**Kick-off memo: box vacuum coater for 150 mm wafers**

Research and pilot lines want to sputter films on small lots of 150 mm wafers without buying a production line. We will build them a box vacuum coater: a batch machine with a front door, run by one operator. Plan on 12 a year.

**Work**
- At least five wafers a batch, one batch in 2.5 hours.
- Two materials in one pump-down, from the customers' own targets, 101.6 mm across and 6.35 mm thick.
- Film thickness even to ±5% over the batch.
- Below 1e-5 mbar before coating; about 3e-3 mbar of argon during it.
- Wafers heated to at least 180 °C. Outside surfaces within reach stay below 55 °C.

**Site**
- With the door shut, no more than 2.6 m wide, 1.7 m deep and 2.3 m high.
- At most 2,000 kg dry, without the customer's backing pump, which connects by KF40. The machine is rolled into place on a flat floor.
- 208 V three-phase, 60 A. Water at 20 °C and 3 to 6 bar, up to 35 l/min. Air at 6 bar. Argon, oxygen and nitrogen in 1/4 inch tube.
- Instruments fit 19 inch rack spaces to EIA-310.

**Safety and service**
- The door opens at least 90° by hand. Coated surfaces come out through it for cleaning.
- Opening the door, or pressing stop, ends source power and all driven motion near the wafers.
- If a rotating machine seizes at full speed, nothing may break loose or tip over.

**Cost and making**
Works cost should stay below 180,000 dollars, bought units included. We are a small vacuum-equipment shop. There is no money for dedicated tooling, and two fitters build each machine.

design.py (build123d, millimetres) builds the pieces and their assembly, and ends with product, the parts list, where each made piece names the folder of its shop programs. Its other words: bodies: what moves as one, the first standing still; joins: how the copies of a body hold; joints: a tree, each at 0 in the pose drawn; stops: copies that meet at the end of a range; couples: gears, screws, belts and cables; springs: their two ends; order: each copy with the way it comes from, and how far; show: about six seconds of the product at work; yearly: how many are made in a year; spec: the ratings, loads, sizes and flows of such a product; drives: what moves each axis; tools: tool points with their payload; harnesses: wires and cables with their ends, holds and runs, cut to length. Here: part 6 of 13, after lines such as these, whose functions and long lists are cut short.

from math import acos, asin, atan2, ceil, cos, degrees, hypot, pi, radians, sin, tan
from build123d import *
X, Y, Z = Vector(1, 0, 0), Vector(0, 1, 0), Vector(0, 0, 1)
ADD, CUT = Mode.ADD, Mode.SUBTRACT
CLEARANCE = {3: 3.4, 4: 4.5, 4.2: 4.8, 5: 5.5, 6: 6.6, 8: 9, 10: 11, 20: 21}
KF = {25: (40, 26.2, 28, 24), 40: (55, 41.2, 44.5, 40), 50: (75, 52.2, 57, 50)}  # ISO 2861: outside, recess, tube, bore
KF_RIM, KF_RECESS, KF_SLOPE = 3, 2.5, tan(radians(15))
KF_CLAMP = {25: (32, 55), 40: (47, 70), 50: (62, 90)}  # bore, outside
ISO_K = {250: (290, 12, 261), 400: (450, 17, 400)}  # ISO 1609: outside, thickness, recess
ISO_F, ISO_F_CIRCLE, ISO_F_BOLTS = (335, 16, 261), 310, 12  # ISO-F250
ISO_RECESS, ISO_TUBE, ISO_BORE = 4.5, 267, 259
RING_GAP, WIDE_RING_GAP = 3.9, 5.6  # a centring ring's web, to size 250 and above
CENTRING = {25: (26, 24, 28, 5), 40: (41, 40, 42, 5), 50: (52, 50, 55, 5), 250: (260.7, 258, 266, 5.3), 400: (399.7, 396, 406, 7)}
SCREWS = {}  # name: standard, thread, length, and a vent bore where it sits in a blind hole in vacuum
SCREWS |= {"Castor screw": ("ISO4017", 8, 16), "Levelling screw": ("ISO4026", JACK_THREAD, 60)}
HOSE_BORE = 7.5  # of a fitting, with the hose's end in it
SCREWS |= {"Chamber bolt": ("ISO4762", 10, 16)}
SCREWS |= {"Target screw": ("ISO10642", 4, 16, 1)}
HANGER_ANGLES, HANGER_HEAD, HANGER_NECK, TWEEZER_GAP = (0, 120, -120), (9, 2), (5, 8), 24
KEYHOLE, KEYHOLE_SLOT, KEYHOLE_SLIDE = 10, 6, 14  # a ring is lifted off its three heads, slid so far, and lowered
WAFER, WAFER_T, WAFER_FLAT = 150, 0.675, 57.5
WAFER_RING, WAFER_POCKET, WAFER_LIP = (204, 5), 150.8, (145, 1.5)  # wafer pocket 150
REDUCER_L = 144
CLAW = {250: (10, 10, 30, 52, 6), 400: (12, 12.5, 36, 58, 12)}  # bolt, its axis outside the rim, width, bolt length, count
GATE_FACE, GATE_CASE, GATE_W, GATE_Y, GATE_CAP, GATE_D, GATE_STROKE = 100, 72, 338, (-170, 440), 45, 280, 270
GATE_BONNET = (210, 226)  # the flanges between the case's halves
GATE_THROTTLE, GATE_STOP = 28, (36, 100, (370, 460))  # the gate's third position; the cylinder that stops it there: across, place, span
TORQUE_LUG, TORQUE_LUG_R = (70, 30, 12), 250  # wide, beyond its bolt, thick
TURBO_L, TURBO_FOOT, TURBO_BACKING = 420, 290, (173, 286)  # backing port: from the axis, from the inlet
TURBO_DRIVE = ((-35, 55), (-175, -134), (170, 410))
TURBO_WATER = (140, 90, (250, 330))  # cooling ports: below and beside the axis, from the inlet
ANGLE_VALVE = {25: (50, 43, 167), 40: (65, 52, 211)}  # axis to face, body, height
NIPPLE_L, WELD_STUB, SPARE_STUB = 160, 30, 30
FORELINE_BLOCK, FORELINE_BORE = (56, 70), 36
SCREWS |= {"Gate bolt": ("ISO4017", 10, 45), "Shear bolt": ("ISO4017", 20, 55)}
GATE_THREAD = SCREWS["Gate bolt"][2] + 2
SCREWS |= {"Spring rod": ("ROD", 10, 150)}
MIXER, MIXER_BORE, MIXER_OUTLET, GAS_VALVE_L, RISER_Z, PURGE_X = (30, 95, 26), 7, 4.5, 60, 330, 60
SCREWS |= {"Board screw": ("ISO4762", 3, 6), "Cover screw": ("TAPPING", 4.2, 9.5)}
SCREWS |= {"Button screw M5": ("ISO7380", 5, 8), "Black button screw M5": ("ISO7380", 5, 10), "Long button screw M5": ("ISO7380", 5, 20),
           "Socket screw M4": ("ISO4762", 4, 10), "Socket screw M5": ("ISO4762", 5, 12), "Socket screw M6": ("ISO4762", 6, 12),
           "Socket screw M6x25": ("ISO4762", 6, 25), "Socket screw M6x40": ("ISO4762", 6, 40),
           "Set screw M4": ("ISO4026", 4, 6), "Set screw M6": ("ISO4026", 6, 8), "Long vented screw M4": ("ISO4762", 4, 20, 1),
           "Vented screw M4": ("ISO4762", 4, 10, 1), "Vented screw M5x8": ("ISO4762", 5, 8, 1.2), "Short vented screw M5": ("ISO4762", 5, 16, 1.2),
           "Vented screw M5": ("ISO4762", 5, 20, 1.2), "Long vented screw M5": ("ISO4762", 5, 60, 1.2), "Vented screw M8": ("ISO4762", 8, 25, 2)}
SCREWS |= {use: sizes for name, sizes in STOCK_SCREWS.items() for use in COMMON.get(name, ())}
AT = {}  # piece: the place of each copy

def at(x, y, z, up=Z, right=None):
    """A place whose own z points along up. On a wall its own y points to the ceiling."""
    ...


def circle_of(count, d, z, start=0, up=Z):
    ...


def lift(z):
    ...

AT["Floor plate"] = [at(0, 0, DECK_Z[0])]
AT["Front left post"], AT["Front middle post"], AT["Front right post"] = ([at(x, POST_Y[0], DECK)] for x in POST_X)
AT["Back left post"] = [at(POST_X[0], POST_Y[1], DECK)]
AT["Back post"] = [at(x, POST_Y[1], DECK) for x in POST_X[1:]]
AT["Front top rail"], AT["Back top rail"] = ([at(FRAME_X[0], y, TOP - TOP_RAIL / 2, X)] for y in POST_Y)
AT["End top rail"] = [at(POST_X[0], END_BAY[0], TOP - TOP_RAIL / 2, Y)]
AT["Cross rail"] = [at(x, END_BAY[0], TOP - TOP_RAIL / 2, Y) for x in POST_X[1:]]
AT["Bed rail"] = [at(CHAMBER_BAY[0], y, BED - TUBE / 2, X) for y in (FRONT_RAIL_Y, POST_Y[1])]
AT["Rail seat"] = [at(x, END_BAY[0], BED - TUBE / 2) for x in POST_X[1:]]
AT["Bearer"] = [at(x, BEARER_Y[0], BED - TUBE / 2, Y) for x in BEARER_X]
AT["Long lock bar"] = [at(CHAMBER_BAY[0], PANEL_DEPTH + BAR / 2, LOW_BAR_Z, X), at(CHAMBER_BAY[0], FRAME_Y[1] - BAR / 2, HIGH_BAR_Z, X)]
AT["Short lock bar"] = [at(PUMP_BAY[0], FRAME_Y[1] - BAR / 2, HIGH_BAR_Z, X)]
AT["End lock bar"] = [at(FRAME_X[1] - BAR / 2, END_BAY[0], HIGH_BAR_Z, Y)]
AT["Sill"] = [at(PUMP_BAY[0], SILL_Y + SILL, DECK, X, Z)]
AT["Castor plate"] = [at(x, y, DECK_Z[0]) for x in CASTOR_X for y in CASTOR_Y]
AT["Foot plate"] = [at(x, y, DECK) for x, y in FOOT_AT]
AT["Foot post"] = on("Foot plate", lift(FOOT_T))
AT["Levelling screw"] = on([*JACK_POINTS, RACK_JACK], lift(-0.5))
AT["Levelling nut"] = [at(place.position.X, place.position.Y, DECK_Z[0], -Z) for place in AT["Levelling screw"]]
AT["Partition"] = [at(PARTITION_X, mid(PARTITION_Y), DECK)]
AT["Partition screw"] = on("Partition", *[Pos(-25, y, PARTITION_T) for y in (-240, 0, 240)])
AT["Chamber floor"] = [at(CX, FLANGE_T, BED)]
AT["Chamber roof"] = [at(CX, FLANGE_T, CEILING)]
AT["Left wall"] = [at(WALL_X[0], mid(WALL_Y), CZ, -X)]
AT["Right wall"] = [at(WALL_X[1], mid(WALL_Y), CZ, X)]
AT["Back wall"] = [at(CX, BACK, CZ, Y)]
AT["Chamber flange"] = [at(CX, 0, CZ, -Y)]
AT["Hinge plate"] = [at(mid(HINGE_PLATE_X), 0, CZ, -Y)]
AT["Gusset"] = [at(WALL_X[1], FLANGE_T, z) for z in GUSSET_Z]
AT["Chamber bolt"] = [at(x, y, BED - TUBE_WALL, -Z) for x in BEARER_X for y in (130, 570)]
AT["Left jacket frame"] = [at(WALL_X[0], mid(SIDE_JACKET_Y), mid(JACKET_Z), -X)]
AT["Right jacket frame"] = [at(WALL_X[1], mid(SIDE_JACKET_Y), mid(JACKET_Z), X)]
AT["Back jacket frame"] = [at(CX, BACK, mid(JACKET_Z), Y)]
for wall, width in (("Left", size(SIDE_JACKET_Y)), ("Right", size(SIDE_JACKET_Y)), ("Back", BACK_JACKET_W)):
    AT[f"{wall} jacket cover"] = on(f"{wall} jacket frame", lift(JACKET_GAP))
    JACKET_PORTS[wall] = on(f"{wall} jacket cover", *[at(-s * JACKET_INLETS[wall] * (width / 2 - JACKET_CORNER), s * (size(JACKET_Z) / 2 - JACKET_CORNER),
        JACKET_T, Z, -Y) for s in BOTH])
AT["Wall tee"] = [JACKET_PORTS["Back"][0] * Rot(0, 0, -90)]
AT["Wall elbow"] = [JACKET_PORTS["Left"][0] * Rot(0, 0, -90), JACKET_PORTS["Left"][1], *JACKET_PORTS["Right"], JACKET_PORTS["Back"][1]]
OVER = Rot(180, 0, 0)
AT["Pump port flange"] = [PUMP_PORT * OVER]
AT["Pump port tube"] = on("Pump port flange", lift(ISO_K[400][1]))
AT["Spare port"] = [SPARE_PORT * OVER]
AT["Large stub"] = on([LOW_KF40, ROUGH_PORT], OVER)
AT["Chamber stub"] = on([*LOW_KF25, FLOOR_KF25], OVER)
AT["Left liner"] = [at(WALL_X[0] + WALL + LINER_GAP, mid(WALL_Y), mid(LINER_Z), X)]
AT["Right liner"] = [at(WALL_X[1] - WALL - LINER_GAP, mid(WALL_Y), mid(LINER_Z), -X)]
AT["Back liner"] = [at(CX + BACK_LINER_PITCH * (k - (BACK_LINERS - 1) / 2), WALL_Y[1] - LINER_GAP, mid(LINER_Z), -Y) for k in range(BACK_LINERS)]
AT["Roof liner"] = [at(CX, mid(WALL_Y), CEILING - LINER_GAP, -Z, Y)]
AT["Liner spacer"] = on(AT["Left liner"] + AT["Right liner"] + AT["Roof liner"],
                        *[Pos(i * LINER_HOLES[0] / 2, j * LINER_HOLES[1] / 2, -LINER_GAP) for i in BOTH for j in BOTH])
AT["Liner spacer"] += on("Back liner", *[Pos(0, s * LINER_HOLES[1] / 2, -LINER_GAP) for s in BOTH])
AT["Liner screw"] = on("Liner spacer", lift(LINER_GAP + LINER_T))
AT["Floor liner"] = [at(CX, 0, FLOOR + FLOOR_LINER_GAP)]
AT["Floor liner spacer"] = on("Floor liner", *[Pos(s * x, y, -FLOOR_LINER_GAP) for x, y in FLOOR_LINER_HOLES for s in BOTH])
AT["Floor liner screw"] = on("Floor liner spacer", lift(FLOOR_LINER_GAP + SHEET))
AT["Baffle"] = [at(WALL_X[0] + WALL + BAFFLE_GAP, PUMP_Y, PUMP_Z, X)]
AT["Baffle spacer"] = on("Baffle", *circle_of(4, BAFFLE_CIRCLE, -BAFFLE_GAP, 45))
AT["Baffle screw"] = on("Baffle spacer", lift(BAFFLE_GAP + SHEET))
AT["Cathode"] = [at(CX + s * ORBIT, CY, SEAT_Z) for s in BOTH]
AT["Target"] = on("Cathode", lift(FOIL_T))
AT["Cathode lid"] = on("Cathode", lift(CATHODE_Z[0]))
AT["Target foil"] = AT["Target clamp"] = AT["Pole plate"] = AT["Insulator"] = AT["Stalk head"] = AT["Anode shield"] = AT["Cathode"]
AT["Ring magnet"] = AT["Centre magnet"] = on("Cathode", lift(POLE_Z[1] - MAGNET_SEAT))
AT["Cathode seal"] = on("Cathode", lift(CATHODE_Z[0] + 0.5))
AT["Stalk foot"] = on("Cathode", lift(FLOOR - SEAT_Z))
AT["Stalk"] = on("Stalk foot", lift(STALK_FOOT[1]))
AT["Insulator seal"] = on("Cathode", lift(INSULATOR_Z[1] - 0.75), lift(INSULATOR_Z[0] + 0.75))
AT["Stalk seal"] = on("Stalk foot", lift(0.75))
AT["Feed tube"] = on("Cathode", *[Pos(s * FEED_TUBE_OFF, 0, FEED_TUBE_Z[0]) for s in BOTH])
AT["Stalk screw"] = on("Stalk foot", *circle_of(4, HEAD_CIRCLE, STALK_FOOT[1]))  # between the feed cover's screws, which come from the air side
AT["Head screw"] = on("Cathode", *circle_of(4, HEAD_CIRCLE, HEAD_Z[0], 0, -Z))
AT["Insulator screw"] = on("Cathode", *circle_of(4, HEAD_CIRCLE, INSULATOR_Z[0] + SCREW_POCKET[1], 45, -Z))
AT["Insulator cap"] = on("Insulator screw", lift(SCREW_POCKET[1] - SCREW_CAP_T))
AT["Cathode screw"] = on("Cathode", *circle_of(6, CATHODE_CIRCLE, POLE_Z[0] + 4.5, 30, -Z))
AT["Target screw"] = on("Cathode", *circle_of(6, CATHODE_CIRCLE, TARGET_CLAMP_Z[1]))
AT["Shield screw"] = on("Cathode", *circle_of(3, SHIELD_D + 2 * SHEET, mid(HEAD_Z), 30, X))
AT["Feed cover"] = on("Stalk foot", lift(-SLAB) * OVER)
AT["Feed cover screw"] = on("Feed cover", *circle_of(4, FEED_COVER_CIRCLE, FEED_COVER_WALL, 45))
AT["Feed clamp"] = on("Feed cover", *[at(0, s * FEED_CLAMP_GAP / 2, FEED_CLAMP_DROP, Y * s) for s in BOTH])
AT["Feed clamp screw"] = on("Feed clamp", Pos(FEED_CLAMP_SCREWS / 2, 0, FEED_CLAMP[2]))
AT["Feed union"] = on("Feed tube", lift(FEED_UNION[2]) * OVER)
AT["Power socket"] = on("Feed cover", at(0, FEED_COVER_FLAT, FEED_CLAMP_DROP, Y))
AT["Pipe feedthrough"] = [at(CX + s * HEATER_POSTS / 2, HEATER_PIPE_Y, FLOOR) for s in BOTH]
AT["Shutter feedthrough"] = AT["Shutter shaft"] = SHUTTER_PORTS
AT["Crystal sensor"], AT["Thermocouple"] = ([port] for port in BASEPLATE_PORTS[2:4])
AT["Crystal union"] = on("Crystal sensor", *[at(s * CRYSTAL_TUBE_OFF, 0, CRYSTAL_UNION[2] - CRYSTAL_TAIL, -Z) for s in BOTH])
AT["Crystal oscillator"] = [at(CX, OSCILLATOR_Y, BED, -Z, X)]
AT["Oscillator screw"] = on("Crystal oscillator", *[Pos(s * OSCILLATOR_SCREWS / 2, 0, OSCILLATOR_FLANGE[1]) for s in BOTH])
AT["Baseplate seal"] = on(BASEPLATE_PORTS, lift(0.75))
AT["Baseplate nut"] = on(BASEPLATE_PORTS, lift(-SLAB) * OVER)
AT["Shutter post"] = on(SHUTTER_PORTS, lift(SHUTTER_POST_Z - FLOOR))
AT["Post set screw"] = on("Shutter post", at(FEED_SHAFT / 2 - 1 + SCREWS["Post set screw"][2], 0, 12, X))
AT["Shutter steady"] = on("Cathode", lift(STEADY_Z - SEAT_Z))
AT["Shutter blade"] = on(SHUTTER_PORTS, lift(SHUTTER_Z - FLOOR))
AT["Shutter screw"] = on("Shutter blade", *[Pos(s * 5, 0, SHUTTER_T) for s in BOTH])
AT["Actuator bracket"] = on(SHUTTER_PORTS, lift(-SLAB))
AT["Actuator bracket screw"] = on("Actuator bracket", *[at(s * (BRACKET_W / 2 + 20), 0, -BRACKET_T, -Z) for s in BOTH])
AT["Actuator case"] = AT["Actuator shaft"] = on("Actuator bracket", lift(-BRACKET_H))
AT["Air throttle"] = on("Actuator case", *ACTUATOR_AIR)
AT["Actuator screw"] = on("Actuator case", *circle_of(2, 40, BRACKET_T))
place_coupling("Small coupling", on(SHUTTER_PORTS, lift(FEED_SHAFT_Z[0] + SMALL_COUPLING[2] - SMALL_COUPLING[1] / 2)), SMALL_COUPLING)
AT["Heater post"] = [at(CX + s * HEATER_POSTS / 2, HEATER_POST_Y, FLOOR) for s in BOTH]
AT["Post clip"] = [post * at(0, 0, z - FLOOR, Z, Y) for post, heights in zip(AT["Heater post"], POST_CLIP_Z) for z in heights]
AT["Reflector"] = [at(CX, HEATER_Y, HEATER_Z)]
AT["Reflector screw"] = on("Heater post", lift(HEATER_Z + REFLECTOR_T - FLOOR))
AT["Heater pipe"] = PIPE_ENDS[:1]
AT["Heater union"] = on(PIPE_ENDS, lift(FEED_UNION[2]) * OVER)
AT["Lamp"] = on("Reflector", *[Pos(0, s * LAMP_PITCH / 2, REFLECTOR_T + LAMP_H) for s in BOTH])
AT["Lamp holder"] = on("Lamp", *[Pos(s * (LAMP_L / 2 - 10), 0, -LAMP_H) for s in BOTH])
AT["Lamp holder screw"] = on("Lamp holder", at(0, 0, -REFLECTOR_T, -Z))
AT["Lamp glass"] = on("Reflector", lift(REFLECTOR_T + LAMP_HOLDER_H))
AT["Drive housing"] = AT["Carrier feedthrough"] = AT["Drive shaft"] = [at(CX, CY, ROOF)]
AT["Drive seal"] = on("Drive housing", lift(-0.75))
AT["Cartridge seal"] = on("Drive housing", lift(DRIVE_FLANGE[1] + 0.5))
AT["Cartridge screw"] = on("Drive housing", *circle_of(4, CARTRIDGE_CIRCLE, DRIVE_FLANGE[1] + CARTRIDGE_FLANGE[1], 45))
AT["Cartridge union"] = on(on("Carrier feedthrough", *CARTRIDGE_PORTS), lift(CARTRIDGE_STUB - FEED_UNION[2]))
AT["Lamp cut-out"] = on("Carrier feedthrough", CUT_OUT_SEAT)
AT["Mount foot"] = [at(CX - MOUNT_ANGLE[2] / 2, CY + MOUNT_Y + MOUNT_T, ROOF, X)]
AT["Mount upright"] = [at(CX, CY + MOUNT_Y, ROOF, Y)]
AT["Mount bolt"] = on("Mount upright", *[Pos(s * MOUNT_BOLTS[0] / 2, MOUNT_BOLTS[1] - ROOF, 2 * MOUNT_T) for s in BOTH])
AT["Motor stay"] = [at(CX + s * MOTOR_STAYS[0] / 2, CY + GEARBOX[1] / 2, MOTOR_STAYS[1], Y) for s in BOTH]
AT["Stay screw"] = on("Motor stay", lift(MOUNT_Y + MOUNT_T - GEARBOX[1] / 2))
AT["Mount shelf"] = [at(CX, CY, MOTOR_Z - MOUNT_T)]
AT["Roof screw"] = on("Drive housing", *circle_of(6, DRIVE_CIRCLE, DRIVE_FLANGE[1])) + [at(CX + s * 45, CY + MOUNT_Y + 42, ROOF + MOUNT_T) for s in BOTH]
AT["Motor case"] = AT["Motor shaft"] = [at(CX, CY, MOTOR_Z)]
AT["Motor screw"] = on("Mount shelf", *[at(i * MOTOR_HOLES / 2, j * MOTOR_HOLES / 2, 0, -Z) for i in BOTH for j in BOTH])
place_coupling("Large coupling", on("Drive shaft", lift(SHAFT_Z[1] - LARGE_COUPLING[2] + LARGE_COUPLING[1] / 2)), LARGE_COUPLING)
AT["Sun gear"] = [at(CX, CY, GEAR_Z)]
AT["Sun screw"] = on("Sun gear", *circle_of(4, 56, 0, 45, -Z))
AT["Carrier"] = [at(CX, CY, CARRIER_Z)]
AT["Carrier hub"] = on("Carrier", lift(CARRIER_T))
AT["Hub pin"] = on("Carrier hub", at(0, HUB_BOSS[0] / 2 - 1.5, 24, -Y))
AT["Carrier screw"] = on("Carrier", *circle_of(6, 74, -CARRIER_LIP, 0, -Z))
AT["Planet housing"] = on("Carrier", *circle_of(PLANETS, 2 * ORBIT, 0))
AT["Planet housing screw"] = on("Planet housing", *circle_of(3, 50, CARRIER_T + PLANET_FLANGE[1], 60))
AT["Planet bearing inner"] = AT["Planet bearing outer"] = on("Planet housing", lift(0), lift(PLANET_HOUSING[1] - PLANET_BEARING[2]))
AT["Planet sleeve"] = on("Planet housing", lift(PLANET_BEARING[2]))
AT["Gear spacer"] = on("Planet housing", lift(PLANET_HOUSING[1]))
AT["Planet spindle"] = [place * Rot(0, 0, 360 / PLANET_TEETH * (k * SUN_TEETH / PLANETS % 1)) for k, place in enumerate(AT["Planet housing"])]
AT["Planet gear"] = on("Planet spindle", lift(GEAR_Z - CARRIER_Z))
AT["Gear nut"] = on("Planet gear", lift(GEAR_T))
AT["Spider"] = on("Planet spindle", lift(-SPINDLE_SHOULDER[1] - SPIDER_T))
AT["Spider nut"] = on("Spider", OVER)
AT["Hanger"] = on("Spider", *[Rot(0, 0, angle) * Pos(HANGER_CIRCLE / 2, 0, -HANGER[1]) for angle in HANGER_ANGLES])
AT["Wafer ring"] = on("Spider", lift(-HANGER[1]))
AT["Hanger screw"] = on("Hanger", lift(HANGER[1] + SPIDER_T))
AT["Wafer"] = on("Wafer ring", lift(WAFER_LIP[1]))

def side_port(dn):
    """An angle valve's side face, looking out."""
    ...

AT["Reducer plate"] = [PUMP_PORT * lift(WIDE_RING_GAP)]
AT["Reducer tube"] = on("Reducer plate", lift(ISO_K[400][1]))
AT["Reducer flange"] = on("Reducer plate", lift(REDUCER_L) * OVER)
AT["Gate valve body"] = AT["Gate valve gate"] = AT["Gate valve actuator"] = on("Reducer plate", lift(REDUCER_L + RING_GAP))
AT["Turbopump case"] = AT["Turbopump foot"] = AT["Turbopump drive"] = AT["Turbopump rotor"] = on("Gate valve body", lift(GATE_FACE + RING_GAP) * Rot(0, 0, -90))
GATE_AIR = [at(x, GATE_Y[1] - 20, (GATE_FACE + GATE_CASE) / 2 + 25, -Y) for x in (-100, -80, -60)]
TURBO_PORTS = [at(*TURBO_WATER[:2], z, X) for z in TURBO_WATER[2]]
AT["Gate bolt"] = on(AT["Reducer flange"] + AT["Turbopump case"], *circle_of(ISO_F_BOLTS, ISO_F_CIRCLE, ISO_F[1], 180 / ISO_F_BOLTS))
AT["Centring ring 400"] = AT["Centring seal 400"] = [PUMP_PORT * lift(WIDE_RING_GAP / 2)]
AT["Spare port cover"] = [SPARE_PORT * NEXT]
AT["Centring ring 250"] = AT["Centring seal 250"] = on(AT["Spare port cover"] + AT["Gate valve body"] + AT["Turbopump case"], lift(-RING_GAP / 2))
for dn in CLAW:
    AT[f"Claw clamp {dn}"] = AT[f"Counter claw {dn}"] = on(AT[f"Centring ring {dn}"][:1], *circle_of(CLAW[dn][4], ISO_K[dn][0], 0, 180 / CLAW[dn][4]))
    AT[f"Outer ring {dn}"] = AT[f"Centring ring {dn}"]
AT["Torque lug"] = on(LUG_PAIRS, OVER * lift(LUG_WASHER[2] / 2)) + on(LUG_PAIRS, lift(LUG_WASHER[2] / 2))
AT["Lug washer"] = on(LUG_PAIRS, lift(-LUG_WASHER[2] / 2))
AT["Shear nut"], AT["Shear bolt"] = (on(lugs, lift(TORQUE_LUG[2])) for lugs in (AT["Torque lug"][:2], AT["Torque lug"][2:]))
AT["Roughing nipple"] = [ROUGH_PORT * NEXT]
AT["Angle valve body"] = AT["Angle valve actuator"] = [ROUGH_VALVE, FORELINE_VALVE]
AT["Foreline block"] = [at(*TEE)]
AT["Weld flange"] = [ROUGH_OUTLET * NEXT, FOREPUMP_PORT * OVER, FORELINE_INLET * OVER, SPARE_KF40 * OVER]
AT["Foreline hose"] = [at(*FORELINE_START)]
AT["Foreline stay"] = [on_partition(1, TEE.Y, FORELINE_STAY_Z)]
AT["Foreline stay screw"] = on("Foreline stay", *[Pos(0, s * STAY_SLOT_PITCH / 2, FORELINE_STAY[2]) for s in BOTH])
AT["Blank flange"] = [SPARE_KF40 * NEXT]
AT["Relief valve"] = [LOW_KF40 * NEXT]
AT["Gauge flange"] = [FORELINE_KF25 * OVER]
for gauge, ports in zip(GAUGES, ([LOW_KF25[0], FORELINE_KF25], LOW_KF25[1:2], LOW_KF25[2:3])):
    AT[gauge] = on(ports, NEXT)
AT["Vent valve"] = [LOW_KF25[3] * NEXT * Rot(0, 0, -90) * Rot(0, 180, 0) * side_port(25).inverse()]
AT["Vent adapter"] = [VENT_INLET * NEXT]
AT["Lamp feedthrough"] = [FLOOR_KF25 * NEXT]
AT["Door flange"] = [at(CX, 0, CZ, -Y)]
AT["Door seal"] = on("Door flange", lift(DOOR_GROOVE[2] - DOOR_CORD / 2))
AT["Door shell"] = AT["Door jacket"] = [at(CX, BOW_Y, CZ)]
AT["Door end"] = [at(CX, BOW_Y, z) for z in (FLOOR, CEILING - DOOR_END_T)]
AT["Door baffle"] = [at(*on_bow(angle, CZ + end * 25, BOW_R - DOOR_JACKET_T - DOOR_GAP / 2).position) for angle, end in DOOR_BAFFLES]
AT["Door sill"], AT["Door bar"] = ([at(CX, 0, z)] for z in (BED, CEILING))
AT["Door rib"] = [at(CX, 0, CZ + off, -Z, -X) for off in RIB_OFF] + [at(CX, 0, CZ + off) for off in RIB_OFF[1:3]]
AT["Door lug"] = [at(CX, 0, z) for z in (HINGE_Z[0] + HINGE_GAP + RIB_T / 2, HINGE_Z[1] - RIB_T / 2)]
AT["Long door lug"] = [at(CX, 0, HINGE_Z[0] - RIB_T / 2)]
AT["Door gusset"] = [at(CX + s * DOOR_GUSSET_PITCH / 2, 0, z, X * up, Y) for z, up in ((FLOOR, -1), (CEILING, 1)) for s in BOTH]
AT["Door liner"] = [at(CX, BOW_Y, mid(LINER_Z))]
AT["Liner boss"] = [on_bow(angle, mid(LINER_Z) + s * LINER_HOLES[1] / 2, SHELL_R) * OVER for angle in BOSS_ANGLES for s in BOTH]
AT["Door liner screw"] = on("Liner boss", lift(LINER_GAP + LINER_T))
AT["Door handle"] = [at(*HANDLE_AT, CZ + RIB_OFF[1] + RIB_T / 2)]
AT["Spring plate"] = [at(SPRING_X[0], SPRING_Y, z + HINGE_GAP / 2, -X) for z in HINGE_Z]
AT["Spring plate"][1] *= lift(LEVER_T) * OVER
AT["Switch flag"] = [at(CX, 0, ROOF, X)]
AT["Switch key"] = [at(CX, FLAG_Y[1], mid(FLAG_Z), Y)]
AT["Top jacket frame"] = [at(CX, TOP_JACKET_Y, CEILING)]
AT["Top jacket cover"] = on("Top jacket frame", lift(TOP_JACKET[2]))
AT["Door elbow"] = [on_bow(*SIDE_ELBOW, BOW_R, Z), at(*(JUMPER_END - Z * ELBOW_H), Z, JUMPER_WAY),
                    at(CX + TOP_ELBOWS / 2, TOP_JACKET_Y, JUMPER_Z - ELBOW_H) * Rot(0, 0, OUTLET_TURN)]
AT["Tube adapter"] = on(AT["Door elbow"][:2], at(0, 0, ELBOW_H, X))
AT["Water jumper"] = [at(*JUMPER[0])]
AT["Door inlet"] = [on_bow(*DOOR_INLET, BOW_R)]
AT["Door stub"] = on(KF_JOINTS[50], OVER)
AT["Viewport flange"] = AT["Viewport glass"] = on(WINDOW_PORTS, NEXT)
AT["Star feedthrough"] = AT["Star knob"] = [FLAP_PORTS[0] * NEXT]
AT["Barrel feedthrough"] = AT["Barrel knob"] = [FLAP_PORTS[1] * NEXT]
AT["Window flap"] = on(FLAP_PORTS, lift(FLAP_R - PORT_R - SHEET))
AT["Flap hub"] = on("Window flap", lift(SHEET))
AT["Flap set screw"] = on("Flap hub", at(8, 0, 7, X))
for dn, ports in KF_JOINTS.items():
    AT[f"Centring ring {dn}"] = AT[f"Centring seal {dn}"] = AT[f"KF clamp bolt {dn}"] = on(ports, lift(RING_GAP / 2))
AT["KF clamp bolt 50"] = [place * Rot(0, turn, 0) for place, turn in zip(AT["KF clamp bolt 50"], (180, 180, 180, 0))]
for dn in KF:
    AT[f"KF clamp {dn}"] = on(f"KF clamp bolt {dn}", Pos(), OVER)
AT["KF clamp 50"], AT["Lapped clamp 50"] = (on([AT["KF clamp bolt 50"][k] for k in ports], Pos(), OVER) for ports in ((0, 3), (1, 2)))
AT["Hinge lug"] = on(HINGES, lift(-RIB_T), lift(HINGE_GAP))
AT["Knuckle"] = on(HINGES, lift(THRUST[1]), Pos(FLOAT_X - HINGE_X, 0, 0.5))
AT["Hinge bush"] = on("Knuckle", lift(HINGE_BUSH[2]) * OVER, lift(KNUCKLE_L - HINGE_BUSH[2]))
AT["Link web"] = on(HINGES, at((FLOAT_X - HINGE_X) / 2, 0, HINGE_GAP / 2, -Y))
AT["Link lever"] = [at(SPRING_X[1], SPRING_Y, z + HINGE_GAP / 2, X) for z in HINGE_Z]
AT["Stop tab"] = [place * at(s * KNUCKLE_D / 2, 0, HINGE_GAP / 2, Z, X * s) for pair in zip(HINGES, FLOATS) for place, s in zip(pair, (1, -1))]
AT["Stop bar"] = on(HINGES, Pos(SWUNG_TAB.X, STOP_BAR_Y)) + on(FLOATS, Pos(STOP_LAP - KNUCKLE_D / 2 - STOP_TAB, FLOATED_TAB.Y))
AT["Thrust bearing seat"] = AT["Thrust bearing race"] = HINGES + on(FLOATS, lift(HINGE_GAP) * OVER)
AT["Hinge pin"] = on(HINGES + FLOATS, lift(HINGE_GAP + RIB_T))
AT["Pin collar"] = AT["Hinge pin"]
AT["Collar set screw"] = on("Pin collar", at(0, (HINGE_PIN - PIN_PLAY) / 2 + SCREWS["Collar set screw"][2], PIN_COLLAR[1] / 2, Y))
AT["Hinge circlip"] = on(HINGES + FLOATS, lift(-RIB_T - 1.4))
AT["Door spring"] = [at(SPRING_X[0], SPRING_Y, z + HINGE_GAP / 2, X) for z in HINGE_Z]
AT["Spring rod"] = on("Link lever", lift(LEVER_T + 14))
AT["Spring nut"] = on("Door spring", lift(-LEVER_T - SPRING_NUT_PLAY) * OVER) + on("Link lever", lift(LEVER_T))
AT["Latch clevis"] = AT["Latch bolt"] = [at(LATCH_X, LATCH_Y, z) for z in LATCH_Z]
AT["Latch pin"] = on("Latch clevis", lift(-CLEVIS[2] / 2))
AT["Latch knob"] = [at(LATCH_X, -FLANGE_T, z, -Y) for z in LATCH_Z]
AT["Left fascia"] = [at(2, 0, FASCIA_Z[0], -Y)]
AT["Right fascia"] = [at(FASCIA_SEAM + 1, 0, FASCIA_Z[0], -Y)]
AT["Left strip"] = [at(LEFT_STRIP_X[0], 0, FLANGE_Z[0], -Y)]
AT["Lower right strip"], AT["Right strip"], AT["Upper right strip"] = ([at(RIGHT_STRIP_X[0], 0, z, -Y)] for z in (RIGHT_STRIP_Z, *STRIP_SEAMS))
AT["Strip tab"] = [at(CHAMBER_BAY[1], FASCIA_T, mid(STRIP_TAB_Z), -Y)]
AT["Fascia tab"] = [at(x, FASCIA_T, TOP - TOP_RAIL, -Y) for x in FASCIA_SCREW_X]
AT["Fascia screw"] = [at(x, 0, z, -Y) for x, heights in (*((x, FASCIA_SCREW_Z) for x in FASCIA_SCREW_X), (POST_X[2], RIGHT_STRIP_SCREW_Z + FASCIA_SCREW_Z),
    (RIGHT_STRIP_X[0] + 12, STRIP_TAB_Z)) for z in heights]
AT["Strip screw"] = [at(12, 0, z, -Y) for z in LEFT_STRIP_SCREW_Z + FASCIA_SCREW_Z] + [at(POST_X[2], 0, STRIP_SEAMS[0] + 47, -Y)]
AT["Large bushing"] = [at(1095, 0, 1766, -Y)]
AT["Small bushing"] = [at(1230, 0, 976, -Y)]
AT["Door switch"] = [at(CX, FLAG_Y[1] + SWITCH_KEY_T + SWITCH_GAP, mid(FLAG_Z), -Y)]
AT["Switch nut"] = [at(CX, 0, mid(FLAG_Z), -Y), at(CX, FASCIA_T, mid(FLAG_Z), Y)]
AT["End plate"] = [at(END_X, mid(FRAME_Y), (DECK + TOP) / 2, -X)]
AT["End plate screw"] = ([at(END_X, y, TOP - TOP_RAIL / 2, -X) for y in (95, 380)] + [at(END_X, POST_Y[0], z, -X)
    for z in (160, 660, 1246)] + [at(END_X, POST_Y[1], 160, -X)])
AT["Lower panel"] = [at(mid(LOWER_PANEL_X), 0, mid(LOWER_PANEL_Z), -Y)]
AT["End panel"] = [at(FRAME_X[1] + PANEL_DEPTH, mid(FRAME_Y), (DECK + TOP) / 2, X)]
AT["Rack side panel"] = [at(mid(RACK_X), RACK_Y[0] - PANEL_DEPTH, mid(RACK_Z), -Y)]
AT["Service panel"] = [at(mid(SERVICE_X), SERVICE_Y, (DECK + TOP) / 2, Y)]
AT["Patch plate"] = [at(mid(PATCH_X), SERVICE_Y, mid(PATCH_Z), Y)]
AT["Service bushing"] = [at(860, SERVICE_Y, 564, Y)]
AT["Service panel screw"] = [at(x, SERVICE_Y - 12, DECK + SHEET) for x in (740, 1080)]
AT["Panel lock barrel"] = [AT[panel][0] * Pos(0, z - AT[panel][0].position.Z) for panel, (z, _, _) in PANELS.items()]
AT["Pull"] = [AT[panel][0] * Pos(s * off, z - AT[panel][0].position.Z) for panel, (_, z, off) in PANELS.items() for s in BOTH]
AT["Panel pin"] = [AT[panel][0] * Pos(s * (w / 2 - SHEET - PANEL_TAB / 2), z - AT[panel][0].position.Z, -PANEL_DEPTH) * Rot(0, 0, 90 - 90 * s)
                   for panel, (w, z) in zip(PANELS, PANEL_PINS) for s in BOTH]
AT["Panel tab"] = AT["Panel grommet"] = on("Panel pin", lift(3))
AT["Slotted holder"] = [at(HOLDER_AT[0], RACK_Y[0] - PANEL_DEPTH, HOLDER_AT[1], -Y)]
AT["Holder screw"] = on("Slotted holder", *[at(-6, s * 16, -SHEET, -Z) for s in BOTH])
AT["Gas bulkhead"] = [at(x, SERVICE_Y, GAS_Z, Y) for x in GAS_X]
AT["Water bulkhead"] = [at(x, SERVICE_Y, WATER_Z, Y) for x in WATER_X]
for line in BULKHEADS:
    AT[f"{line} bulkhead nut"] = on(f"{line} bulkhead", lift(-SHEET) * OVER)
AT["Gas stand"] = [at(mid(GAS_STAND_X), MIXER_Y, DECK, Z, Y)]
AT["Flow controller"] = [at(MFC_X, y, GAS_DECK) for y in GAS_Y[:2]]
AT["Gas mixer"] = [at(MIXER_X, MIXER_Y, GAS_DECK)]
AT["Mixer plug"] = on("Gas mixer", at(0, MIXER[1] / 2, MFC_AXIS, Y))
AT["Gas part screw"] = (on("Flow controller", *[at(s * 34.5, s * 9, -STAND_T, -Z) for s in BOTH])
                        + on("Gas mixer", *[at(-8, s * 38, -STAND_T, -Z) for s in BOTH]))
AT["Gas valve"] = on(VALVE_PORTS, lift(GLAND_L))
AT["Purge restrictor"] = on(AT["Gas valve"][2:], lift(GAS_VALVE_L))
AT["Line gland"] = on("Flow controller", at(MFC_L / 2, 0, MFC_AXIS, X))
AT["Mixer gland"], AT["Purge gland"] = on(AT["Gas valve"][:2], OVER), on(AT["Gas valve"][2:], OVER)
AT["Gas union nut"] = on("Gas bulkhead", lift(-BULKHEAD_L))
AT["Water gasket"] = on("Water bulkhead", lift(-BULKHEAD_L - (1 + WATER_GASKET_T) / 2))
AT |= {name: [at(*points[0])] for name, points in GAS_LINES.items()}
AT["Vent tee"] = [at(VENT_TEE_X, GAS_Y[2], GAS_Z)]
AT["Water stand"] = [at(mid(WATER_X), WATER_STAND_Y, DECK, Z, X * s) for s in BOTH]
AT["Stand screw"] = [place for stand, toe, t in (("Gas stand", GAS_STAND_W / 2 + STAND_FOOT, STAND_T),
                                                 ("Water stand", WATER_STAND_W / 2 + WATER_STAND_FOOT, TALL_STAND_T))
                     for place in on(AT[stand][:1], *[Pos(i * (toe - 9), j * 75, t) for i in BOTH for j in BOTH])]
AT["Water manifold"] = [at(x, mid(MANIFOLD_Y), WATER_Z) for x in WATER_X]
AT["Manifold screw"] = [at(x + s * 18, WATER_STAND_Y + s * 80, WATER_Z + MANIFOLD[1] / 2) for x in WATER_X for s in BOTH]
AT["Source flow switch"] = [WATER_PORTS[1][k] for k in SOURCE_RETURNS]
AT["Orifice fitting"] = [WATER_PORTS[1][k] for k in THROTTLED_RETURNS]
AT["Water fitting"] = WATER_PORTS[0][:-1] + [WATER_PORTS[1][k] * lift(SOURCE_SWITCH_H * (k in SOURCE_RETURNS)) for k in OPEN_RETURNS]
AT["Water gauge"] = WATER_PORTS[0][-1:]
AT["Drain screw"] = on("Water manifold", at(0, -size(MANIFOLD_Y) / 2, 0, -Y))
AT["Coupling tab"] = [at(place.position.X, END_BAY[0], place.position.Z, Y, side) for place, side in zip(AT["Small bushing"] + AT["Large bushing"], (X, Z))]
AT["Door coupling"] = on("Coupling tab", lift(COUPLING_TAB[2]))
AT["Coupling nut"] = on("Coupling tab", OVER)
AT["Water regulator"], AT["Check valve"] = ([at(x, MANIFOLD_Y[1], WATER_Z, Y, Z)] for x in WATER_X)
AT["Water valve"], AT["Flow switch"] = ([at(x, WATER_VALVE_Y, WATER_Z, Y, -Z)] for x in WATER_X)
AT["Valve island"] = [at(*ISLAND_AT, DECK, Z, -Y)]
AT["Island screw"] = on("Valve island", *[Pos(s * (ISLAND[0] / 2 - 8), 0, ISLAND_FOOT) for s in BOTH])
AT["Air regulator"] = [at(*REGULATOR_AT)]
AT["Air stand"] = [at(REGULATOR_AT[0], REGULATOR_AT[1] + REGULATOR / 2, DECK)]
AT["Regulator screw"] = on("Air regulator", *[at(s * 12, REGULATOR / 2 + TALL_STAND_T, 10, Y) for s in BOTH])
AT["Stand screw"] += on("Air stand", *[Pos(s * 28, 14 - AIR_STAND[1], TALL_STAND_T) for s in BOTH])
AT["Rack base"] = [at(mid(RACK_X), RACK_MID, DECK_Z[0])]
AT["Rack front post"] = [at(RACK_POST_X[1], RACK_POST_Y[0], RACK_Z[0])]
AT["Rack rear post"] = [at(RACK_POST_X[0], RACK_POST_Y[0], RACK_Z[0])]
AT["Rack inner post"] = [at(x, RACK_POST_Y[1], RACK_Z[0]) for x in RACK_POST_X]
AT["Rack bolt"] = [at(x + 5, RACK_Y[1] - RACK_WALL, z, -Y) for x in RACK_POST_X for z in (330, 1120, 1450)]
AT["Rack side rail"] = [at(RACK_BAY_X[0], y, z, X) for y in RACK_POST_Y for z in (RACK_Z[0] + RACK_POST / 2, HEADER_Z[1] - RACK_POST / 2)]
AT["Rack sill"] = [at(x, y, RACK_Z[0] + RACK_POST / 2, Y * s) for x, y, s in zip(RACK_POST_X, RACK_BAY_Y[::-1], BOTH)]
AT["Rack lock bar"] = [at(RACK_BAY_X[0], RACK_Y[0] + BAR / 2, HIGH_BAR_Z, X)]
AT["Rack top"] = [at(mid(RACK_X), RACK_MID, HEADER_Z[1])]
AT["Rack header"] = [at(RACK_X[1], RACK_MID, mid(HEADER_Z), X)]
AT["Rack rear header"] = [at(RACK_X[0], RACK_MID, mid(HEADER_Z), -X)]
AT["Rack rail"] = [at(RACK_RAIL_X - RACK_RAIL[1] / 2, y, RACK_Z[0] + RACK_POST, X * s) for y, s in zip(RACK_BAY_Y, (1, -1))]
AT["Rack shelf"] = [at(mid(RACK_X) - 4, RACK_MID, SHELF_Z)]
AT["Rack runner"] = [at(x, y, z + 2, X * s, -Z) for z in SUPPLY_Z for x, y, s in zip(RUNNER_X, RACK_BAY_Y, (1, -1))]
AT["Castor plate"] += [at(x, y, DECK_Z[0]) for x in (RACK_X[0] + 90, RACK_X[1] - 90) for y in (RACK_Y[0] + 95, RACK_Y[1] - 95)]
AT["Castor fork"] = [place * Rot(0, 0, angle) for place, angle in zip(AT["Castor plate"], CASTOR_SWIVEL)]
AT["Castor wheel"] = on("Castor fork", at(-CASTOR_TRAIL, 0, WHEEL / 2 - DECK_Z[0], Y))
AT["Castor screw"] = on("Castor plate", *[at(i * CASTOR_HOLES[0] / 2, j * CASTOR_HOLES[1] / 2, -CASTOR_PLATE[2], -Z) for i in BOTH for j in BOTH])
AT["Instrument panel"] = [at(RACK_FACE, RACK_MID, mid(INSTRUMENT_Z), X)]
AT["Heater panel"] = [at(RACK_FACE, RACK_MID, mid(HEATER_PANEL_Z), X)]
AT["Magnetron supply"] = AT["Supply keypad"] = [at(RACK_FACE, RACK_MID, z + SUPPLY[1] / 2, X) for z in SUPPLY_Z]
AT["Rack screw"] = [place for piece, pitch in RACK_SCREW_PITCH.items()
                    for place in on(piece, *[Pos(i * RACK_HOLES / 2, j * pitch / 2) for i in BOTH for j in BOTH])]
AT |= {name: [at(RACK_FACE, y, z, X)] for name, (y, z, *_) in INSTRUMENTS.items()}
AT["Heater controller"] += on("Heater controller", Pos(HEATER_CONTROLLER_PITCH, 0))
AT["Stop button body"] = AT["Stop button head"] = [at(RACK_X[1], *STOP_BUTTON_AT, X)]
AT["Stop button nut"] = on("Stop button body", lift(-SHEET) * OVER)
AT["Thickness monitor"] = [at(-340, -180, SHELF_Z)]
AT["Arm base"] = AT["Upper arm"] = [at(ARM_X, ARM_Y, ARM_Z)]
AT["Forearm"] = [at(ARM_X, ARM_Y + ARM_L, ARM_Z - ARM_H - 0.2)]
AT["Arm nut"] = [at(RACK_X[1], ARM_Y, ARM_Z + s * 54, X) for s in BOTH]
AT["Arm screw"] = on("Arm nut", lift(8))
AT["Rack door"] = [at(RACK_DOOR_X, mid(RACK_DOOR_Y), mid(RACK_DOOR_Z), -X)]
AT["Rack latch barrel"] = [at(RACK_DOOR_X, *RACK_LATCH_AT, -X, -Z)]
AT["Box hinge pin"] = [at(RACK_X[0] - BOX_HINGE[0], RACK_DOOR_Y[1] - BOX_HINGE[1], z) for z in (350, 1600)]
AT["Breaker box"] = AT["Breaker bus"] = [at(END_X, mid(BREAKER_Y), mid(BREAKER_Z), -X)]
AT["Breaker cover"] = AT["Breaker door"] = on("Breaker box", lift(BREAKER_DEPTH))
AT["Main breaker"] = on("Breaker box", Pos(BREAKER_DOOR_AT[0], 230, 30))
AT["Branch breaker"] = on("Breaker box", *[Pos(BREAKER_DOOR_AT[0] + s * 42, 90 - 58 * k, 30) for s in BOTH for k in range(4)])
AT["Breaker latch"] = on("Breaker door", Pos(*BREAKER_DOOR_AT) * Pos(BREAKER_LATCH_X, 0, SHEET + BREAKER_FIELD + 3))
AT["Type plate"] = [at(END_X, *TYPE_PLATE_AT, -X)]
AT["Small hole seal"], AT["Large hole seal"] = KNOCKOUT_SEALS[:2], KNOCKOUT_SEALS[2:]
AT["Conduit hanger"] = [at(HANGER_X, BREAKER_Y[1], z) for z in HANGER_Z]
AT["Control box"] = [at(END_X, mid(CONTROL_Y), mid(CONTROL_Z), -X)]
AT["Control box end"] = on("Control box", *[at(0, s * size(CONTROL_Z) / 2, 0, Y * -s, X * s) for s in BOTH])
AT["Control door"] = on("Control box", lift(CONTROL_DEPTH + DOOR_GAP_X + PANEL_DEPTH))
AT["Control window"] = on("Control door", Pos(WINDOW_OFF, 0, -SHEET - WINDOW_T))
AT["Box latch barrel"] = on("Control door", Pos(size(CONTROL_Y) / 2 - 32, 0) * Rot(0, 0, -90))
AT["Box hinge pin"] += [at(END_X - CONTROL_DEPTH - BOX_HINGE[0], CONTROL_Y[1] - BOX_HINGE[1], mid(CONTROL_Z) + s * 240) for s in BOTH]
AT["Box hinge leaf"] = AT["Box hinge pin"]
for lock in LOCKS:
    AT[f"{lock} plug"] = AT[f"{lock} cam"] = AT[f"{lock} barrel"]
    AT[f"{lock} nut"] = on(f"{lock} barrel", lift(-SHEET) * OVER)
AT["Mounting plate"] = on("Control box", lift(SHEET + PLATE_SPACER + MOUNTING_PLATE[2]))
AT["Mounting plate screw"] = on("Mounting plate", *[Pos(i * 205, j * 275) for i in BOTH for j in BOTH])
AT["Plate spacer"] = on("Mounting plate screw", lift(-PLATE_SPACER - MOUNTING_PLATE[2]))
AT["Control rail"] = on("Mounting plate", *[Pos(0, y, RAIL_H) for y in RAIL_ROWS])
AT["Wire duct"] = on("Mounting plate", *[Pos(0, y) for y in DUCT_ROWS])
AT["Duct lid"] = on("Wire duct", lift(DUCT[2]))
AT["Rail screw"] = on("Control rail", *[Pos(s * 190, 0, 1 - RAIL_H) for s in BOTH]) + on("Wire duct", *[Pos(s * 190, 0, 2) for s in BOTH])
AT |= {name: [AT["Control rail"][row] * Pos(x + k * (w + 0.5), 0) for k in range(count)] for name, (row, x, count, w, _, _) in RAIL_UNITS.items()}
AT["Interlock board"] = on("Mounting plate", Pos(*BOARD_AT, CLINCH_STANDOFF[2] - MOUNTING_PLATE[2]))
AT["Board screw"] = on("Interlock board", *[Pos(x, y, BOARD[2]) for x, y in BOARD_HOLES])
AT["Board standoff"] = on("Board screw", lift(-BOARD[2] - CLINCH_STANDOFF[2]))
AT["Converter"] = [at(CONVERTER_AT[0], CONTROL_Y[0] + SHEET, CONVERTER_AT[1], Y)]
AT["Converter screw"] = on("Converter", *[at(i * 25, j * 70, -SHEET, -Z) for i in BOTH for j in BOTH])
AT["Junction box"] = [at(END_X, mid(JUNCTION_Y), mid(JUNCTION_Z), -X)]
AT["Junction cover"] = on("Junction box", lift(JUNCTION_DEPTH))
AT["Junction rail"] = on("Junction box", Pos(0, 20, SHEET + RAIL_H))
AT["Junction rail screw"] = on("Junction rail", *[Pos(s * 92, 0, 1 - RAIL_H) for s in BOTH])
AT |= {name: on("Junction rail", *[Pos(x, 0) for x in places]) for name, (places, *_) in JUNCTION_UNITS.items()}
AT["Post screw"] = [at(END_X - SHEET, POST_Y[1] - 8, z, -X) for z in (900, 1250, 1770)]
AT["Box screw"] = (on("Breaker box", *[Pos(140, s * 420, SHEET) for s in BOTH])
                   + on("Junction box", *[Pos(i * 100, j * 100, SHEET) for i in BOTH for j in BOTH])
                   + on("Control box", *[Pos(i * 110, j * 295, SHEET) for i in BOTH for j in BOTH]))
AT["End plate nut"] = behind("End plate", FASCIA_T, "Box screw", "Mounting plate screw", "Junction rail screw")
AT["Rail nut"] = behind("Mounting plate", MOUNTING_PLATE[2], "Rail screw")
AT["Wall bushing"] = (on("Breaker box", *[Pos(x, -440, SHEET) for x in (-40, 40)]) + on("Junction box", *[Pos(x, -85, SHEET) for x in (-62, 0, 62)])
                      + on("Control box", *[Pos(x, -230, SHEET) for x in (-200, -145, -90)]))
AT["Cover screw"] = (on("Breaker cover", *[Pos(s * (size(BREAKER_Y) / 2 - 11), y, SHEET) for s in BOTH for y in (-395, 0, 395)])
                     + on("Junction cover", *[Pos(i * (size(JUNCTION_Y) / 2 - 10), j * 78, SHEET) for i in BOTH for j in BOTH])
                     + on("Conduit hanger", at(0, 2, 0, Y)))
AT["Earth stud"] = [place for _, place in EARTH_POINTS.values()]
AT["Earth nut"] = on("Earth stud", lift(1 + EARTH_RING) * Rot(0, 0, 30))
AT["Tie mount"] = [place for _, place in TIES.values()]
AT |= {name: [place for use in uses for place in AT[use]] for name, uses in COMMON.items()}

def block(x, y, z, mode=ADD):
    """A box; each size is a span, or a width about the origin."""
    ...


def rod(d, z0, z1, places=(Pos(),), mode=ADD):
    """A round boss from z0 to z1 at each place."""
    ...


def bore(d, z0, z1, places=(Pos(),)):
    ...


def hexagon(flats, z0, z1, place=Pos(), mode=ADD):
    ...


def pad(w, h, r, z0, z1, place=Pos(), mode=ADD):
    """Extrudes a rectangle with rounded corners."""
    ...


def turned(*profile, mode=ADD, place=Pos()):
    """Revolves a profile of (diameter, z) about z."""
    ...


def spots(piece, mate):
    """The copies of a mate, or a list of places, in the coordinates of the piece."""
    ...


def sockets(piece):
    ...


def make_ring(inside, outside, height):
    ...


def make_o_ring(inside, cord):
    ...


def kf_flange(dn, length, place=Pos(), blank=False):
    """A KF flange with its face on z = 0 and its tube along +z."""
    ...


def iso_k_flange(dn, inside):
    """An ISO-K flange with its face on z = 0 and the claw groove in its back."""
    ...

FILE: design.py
def keyholes():
    """The outline of each: a slot from the hanger's seat to a hole that its head passes."""
    with BuildSketch() as outline:
        with Locations(*[place.position for place in spots("Wafer ring", AT["Hanger"][:len(HANGER_ANGLES)])]):
            SlotCenterPoint((KEYHOLE_SLIDE / 2, 0), (0, 0), KEYHOLE_SLOT)
            with Locations((KEYHOLE_SLIDE, 0)):
                Circle(KEYHOLE / 2)
    return outline.sketch


def make_wafer_ring():
    """It lifts off its hangers wherever the carrier has stopped, and is loaded on the bench; its weight keeps their heads in three recesses.

    The wafer lies face down on its lip, which is bevelled to cast no shadow. Tweezers reach its edge through the gap.
    """
    (d, t), (lip, ledge), slots = WAFER_RING, WAFER_LIP, keyholes()
    with BuildPart() as ring:
        turned((lip + 2, 0), (d, 0), (d, t), (WAFER_POCKET + 2, t), (WAFER_POCKET, t - 1), (WAFER_POCKET, ledge), (lip, ledge), (lip, 1))
        block((-d, 0), TWEEZER_GAP, (0, t), CUT)
        extrude(slots, t, mode=CUT)
        bore(KEYHOLE, 0, HANGER_HEAD[1], spots("Wafer ring", "Hanger"))
    return ring.part


def make_wafer():
    with BuildPart() as wafer:
        rod(WAFER, 0, WAFER_T)
        block(((WAFER ** 2 - WAFER_FLAT ** 2) ** 0.5 / 2, WAFER), WAFER, (0, WAFER_T), CUT)
    return wafer.part


# ======== Pumping line and gauges ========


def make_centring_ring(dn):
    lips, inside, web, _ = CENTRING[dn]
    gap = WIDE_RING_GAP if dn > 250 else RING_GAP
    with BuildPart() as ring:
        Cylinder(lips / 2, gap + 4)
        Cylinder(web / 2, gap)
        Hole(inside / 2)
    return ring.part


def make_centring_seal(dn):
    return make_o_ring(*CENTRING[dn][2:])


def make_outer_ring(dn):
    with BuildPart() as ring:
        Cylinder(ISO_K[dn][0] / 2, WIDE_RING_GAP if dn > 250 else RING_GAP)
        Hole(CENTRING[dn][2] / 2 + CENTRING[dn][3] - 0.2)  # it grips the O-ring
    return ring.part


def make_kf_clamp(dn, lapped=False):
    """One half, on +y: the fork for the swing bolt at +x, and at -x the hinge, a link with two rivets or a lap with one."""
    flange, (inside, outside) = KF[dn][0], KF_CLAMP[dn]
    r, off = outside / 2, 0.12 * outside
    root, mouth = (KF_RIM + RING_GAP / 2 + KF_SLOPE * (flange - d) / 2 for d in (flange + 0.4, inside))
    rivets = [Pos(-r - 7, 0) if lapped else Pos(-r - 3, off), Pos(r + 8, off)]
    with BuildPart() as clamp:
        with BuildSketch() as outline:
            Circle(r)
            with Locations((r + 2, 0)):
                RectangleRounded(26, 0.42 * outside, 3)
            if not lapped:
                with Locations((6 - r, 0)):
                    RectangleRounded(18 + 1.6 * off, 3.6 * off, 1.1 * off)
            fillet([corner for corner in outline.vertices() if abs(hypot(corner.X, corner.Y) - r) < 0.01 and corner.Y > off], 2.5)
        extrude(amount=8, both=True)
        chamfer(clamp.edges().filter_by(Plane.XY), 1)
        turned((0, -8), (inside, -8), (inside, -mouth), (flange + 0.4, -root), (flange + 0.4, root), (inside, mouth), (inside, 8), (0, 8), mode=CUT)
        block(3 * r + 20, (-r, 1), 16, CUT)
        if lapped:
            pad(18, 14, 6.5, 0, 7, Pos(-r - 5, 0))
            pad(19, 15, 7, -8, 0, Pos(-r - 5, 0), CUT)
        else:
            block((-r - 7, -r + 1), (0, 3), 6)
        block((r + 5, r + 15), outside, 6, CUT)
        bore(5, 5, 8, rivets)
        bore(5, -8, -5, rivets)
    return clamp.part


def make_kf_clamp_bolt(dn):
    """The swing bolt with its wing nut."""
    axis, lug = at(KF_CLAMP[dn][1] / 2 + 8, 0, 0, -Y), 0.21 * KF_CLAMP[dn][1]
    with BuildPart() as bolt:
        rod(6, -lug, lug + 16, [axis])
        rod(10, -lug - 2, -lug, [axis])
        rod(11, lug, lug + 8, [axis])
        pad(3, 26, 1, lug + 4, lug + 15, axis)
    return bolt.part


def claw(dn, side):
    """One jaw of a double claw; the flanges' rim is at x = 0. Gives the height of its back."""
    d, off, w, _, _ = CLAW[dn]
    back = ISO_K[dn][1] + (WIDE_RING_GAP if dn > 250 else RING_GAP) / 2
    hook = ((-6.5, back - 2), (-3.2, back - 2), (-3.2, back + 0.3), (0.8, back + 0.3), (0.8, 1), (off + d, 1), (off + d, back + 7), (-6.5, back + 7))
    with BuildSketch(Plane.XZ) as outline:
        Polygon(*[(x, side * z) for x, z in hook], align=None)
    extrude(outline.sketch, w / 2, both=True)
    return back + 7


def make_claw_clamp(dn):
    d, off, _, length, _ = CLAW[dn]
    with BuildPart() as jaw:
        top = claw(dn, 1)
        rod(d, top - length, top, [Pos(off, 0)])
        hexagon(1.6 * d, top, top + 0.65 * d, Pos(off, 0))
    return jaw.part


def make_counter_claw(dn):
    d, off, _, length, _ = CLAW[dn]
    with BuildPart() as jaw:
        top = claw(dn, -1)
        hexagon(1.6 * d, -top - 0.8 * d, -top, Pos(off, 0))
        bore(d, -length, 0, [Pos(off, 0)])
    return jaw.part


def make_reducer_plate():
    """ISO-K400 outside, bored for the tube to the gate valve."""
    with BuildPart() as reducer:
        iso_k_flange(400, ISO_BORE)
    return reducer.part


def make_torque_lug():
    """Welded in pairs to the rims of port and reducer and bolted tight on a washer, they take the torque of a seized pump rotor off the claws."""
    w, beyond, t = TORQUE_LUG
    with BuildPart() as lug:
        pad(4 * beyond, w, 15, 0, t, Pos(-beyond, 0))
        bore(ISO_K[400][0], 0, t, [Pos(-TORQUE_LUG_R, 0)])
        bore(CLEARANCE[SCREWS["Shear bolt"][1]], 0, t)
    return lug.part


def make_reducer_tube():
    return make_ring(ISO_BORE, ISO_TUBE, REDUCER_L - ISO_K[400][1] - ISO_F[1])


def make_reducer_flange():
    """ISO-F250."""
    outside, t, recess = ISO_F
    with BuildPart() as flange:
        turned((recess, 0), (outside, 0), (outside, t), (ISO_BORE, t), (ISO_BORE, ISO_RECESS), (recess, ISO_RECESS))
        bore(CLEARANCE[10], 0, t, circle_of(ISO_F_BOLTS, ISO_F_CIRCLE, 0, 180 / ISO_F_BOLTS))
    return flange.part


def make_spare_port_cover():
    with BuildPart() as cover:
        iso_k_flange(250, KF[40][3])
    return cover.part


def make_gate_valve_body():
    centre = GATE_FACE / 2
    with BuildPart() as body:
        rod(ISO_F[0], 0, GATE_FACE)
        block(GATE_W, GATE_Y, (centre - GATE_CASE / 2, centre + GATE_CASE / 2))
        block(GATE_W + 8, GATE_BONNET, (2, GATE_FACE - 2))
        rod(8.5, 0, 5, [at(x, GATE_BONNET[1], z, Y) for x in range(-150, 151, 60) for z in (8, GATE_FACE - 8)])
        block(GATE_D + 0.4, (-GATE_D / 2 - 0.1, GATE_D / 2 + GATE_STROKE + 0.1), (centre - 20, centre + 20), CUT)
        bore(ISO_BORE, 0, GATE_FACE)
        bore(ISO_F[2], -ISO_RECESS, ISO_RECESS, [lift(0), lift(GATE_FACE)])
        bore(10, -GATE_THREAD, 0, spots("Gate valve body", "Gate bolt"))
    return body.part


def make_gate_valve_gate():
    with BuildPart() as gate:
        rod(GATE_D, GATE_FACE / 2 - 19.9, GATE_FACE / 2 + 19.9)
    return gate.part


def make_gate_valve_actuator():
    """Air on its third port holds the closing gate just open, against a stop that the knob sets: so it throttles the pump for sputtering."""
    centre, top, (stop, x, span) = GATE_FACE / 2, GATE_Y[1] + GATE_CAP, GATE_STOP
    stop_axis = [at(x, 0, centre - GATE_CASE / 2 - stop / 2 - 2, Y)]
    with BuildPart() as actuator:
        block(GATE_W, (GATE_Y[1], top), (centre - GATE_CASE / 2, centre + GATE_CASE / 2))
        chamfer(actuator.edges().group_by(Axis.Y)[-1], 4)
        rod(24, centre - 28, centre + 28, [Pos(30 - GATE_W / 2, top + 9)])  # position switch
        block((-110, -50), (GATE_Y[1] - 20, top - 15), (centre + GATE_CASE / 2, centre + GATE_CASE / 2 + 40))  # air ports
        rod(stop, *span, stop_axis)
        rod(stop - 12, span[1], top - 5, stop_axis)
        block((x - 12, x + 12), (GATE_Y[1], span[1]), (centre - GATE_CASE / 2 - stop / 2, centre))
        bore(6, -8, 0, GATE_AIR)
        bore(14, -4, 0, [at(-GATE_W / 2, GATE_Y[1] + 15, centre, -X)])
        sockets("Gate valve actuator")
    return actuator.part


def make_turbopump_case():
    with BuildPart() as case:
        add(make_reducer_flange())
        turned((ISO_BORE, ISO_F[1]), (ISO_TUBE, ISO_F[1]), (ISO_TUBE, TURBO_L / 2), (ISO_BORE, TURBO_L / 2))
    return case.part


def make_turbopump_foot():
    backing = at(TURBO_BACKING[0], 0, TURBO_BACKING[1], -X)
    with BuildPart() as foot:
        rod(TURBO_FOOT, TURBO_L / 2, TURBO_L)
        chamfer(foot.edges().filter_by(GeomType.CIRCLE), 6)
        block(TURBO_FOOT, (-TURBO_FOOT, TURBO_DRIVE[1][1]), (TURBO_L / 2, TURBO_L), CUT)  # seat of the drive
        kf_flange(40, 40, backing)
        bore(KF[40][3], KF_RECESS, 70, [backing])
        bore(30, TURBO_L / 2, TURBO_BACKING[1], [Pos(TURBO_BACKING[0] - 64, 0)])
        rod(16, -40, 0, TURBO_PORTS)
        for port in TURBO_PORTS:
            hexagon(17, -18, -10, port)
        bore(HOSE_BORE, -60, 0, TURBO_PORTS)
        bore(HOSE_BORE - 1, *TURBO_WATER[2], [Pos(TURBO_WATER[0] - 55, TURBO_WATER[1])])
        sockets("Turbopump foot")
    return foot.part


def make_turbopump_drive():
    with BuildPart() as drive:
        block(*TURBO_DRIVE)
        fillet(drive.edges().filter_by(Axis.Z).group_by(Axis.Y)[0], 12)
        sockets("Turbopump drive")
    return drive.part


def make_turbopump_rotor():
    with BuildPart() as rotor:
        rod(0.4 * ISO_BORE, 12, TURBO_L / 2 - 0.2)
        for row in range(3):  # the first rows of blades
            with Locations(*[Rot(0, 0, 30 * k + 10 * row) * Pos(0.33 * ISO_BORE, 0, 24 + 50 * row) * Rot(40, 0, 0) for k in range(12)]):
                Box(0.31 * ISO_BORE, 0.11 * ISO_BORE, 1.5)
    return rotor.part


def make_angle_valve_body(dn=40):
    (reach, d, _), (_, _, tube, inside) = ANGLE_VALVE[dn], KF[dn]
    low, top = reach - tube / 2 - 3, reach + tube / 2 + 8
    with BuildPart() as body:
        kf_flange(dn, low + 1)
        kf_flange(dn, reach, side_port(dn) * OVER)
        rod(d, low, top)
        bore(d - 5, low + 3, top - 3)
        bore(inside, low - 1, low + 4)  # seat
        bore(inside, -reach, -KF_RECESS, [side_port(dn)])
    return body.part


def make_angle_valve_actuator(dn=40):
    reach, d, height = ANGLE_VALVE[dn]
    top = reach + KF[dn][2] / 2 + 8
    with BuildPart() as actuator:
        pad(d, d, 6, top, top + 8)
        rod(d - 2, top, height - 6)
        rod(10, top, height)
        bore(6, height - 8, height)  # air port
    return actuator.part


def make_roughing_nipple():
    with BuildPart() as nipple:
        kf_flange(40, NIPPLE_L / 2)
        kf_flange(40, NIPPLE_L / 2, lift(NIPPLE_L) * OVER)
    return nipple.part


def make_foreline_block():
    """Roughing line and foreline meet here, over the flange for the backing pump."""
    w, h = FORELINE_BLOCK
    with BuildPart() as tee:
        Box(w, w, h)
        Hole(KF[40][3] / 2)
        bore(FORELINE_BORE, 0, w, [at(0, 0, 0, -Y)])
        bore(KF[25][3], 0, w, [at(0, 0, 0, Y)])
        bore(MIXER_OUTLET, 0, w, [at(0, 0, 0, X)])  # purge gas
    return tee.part
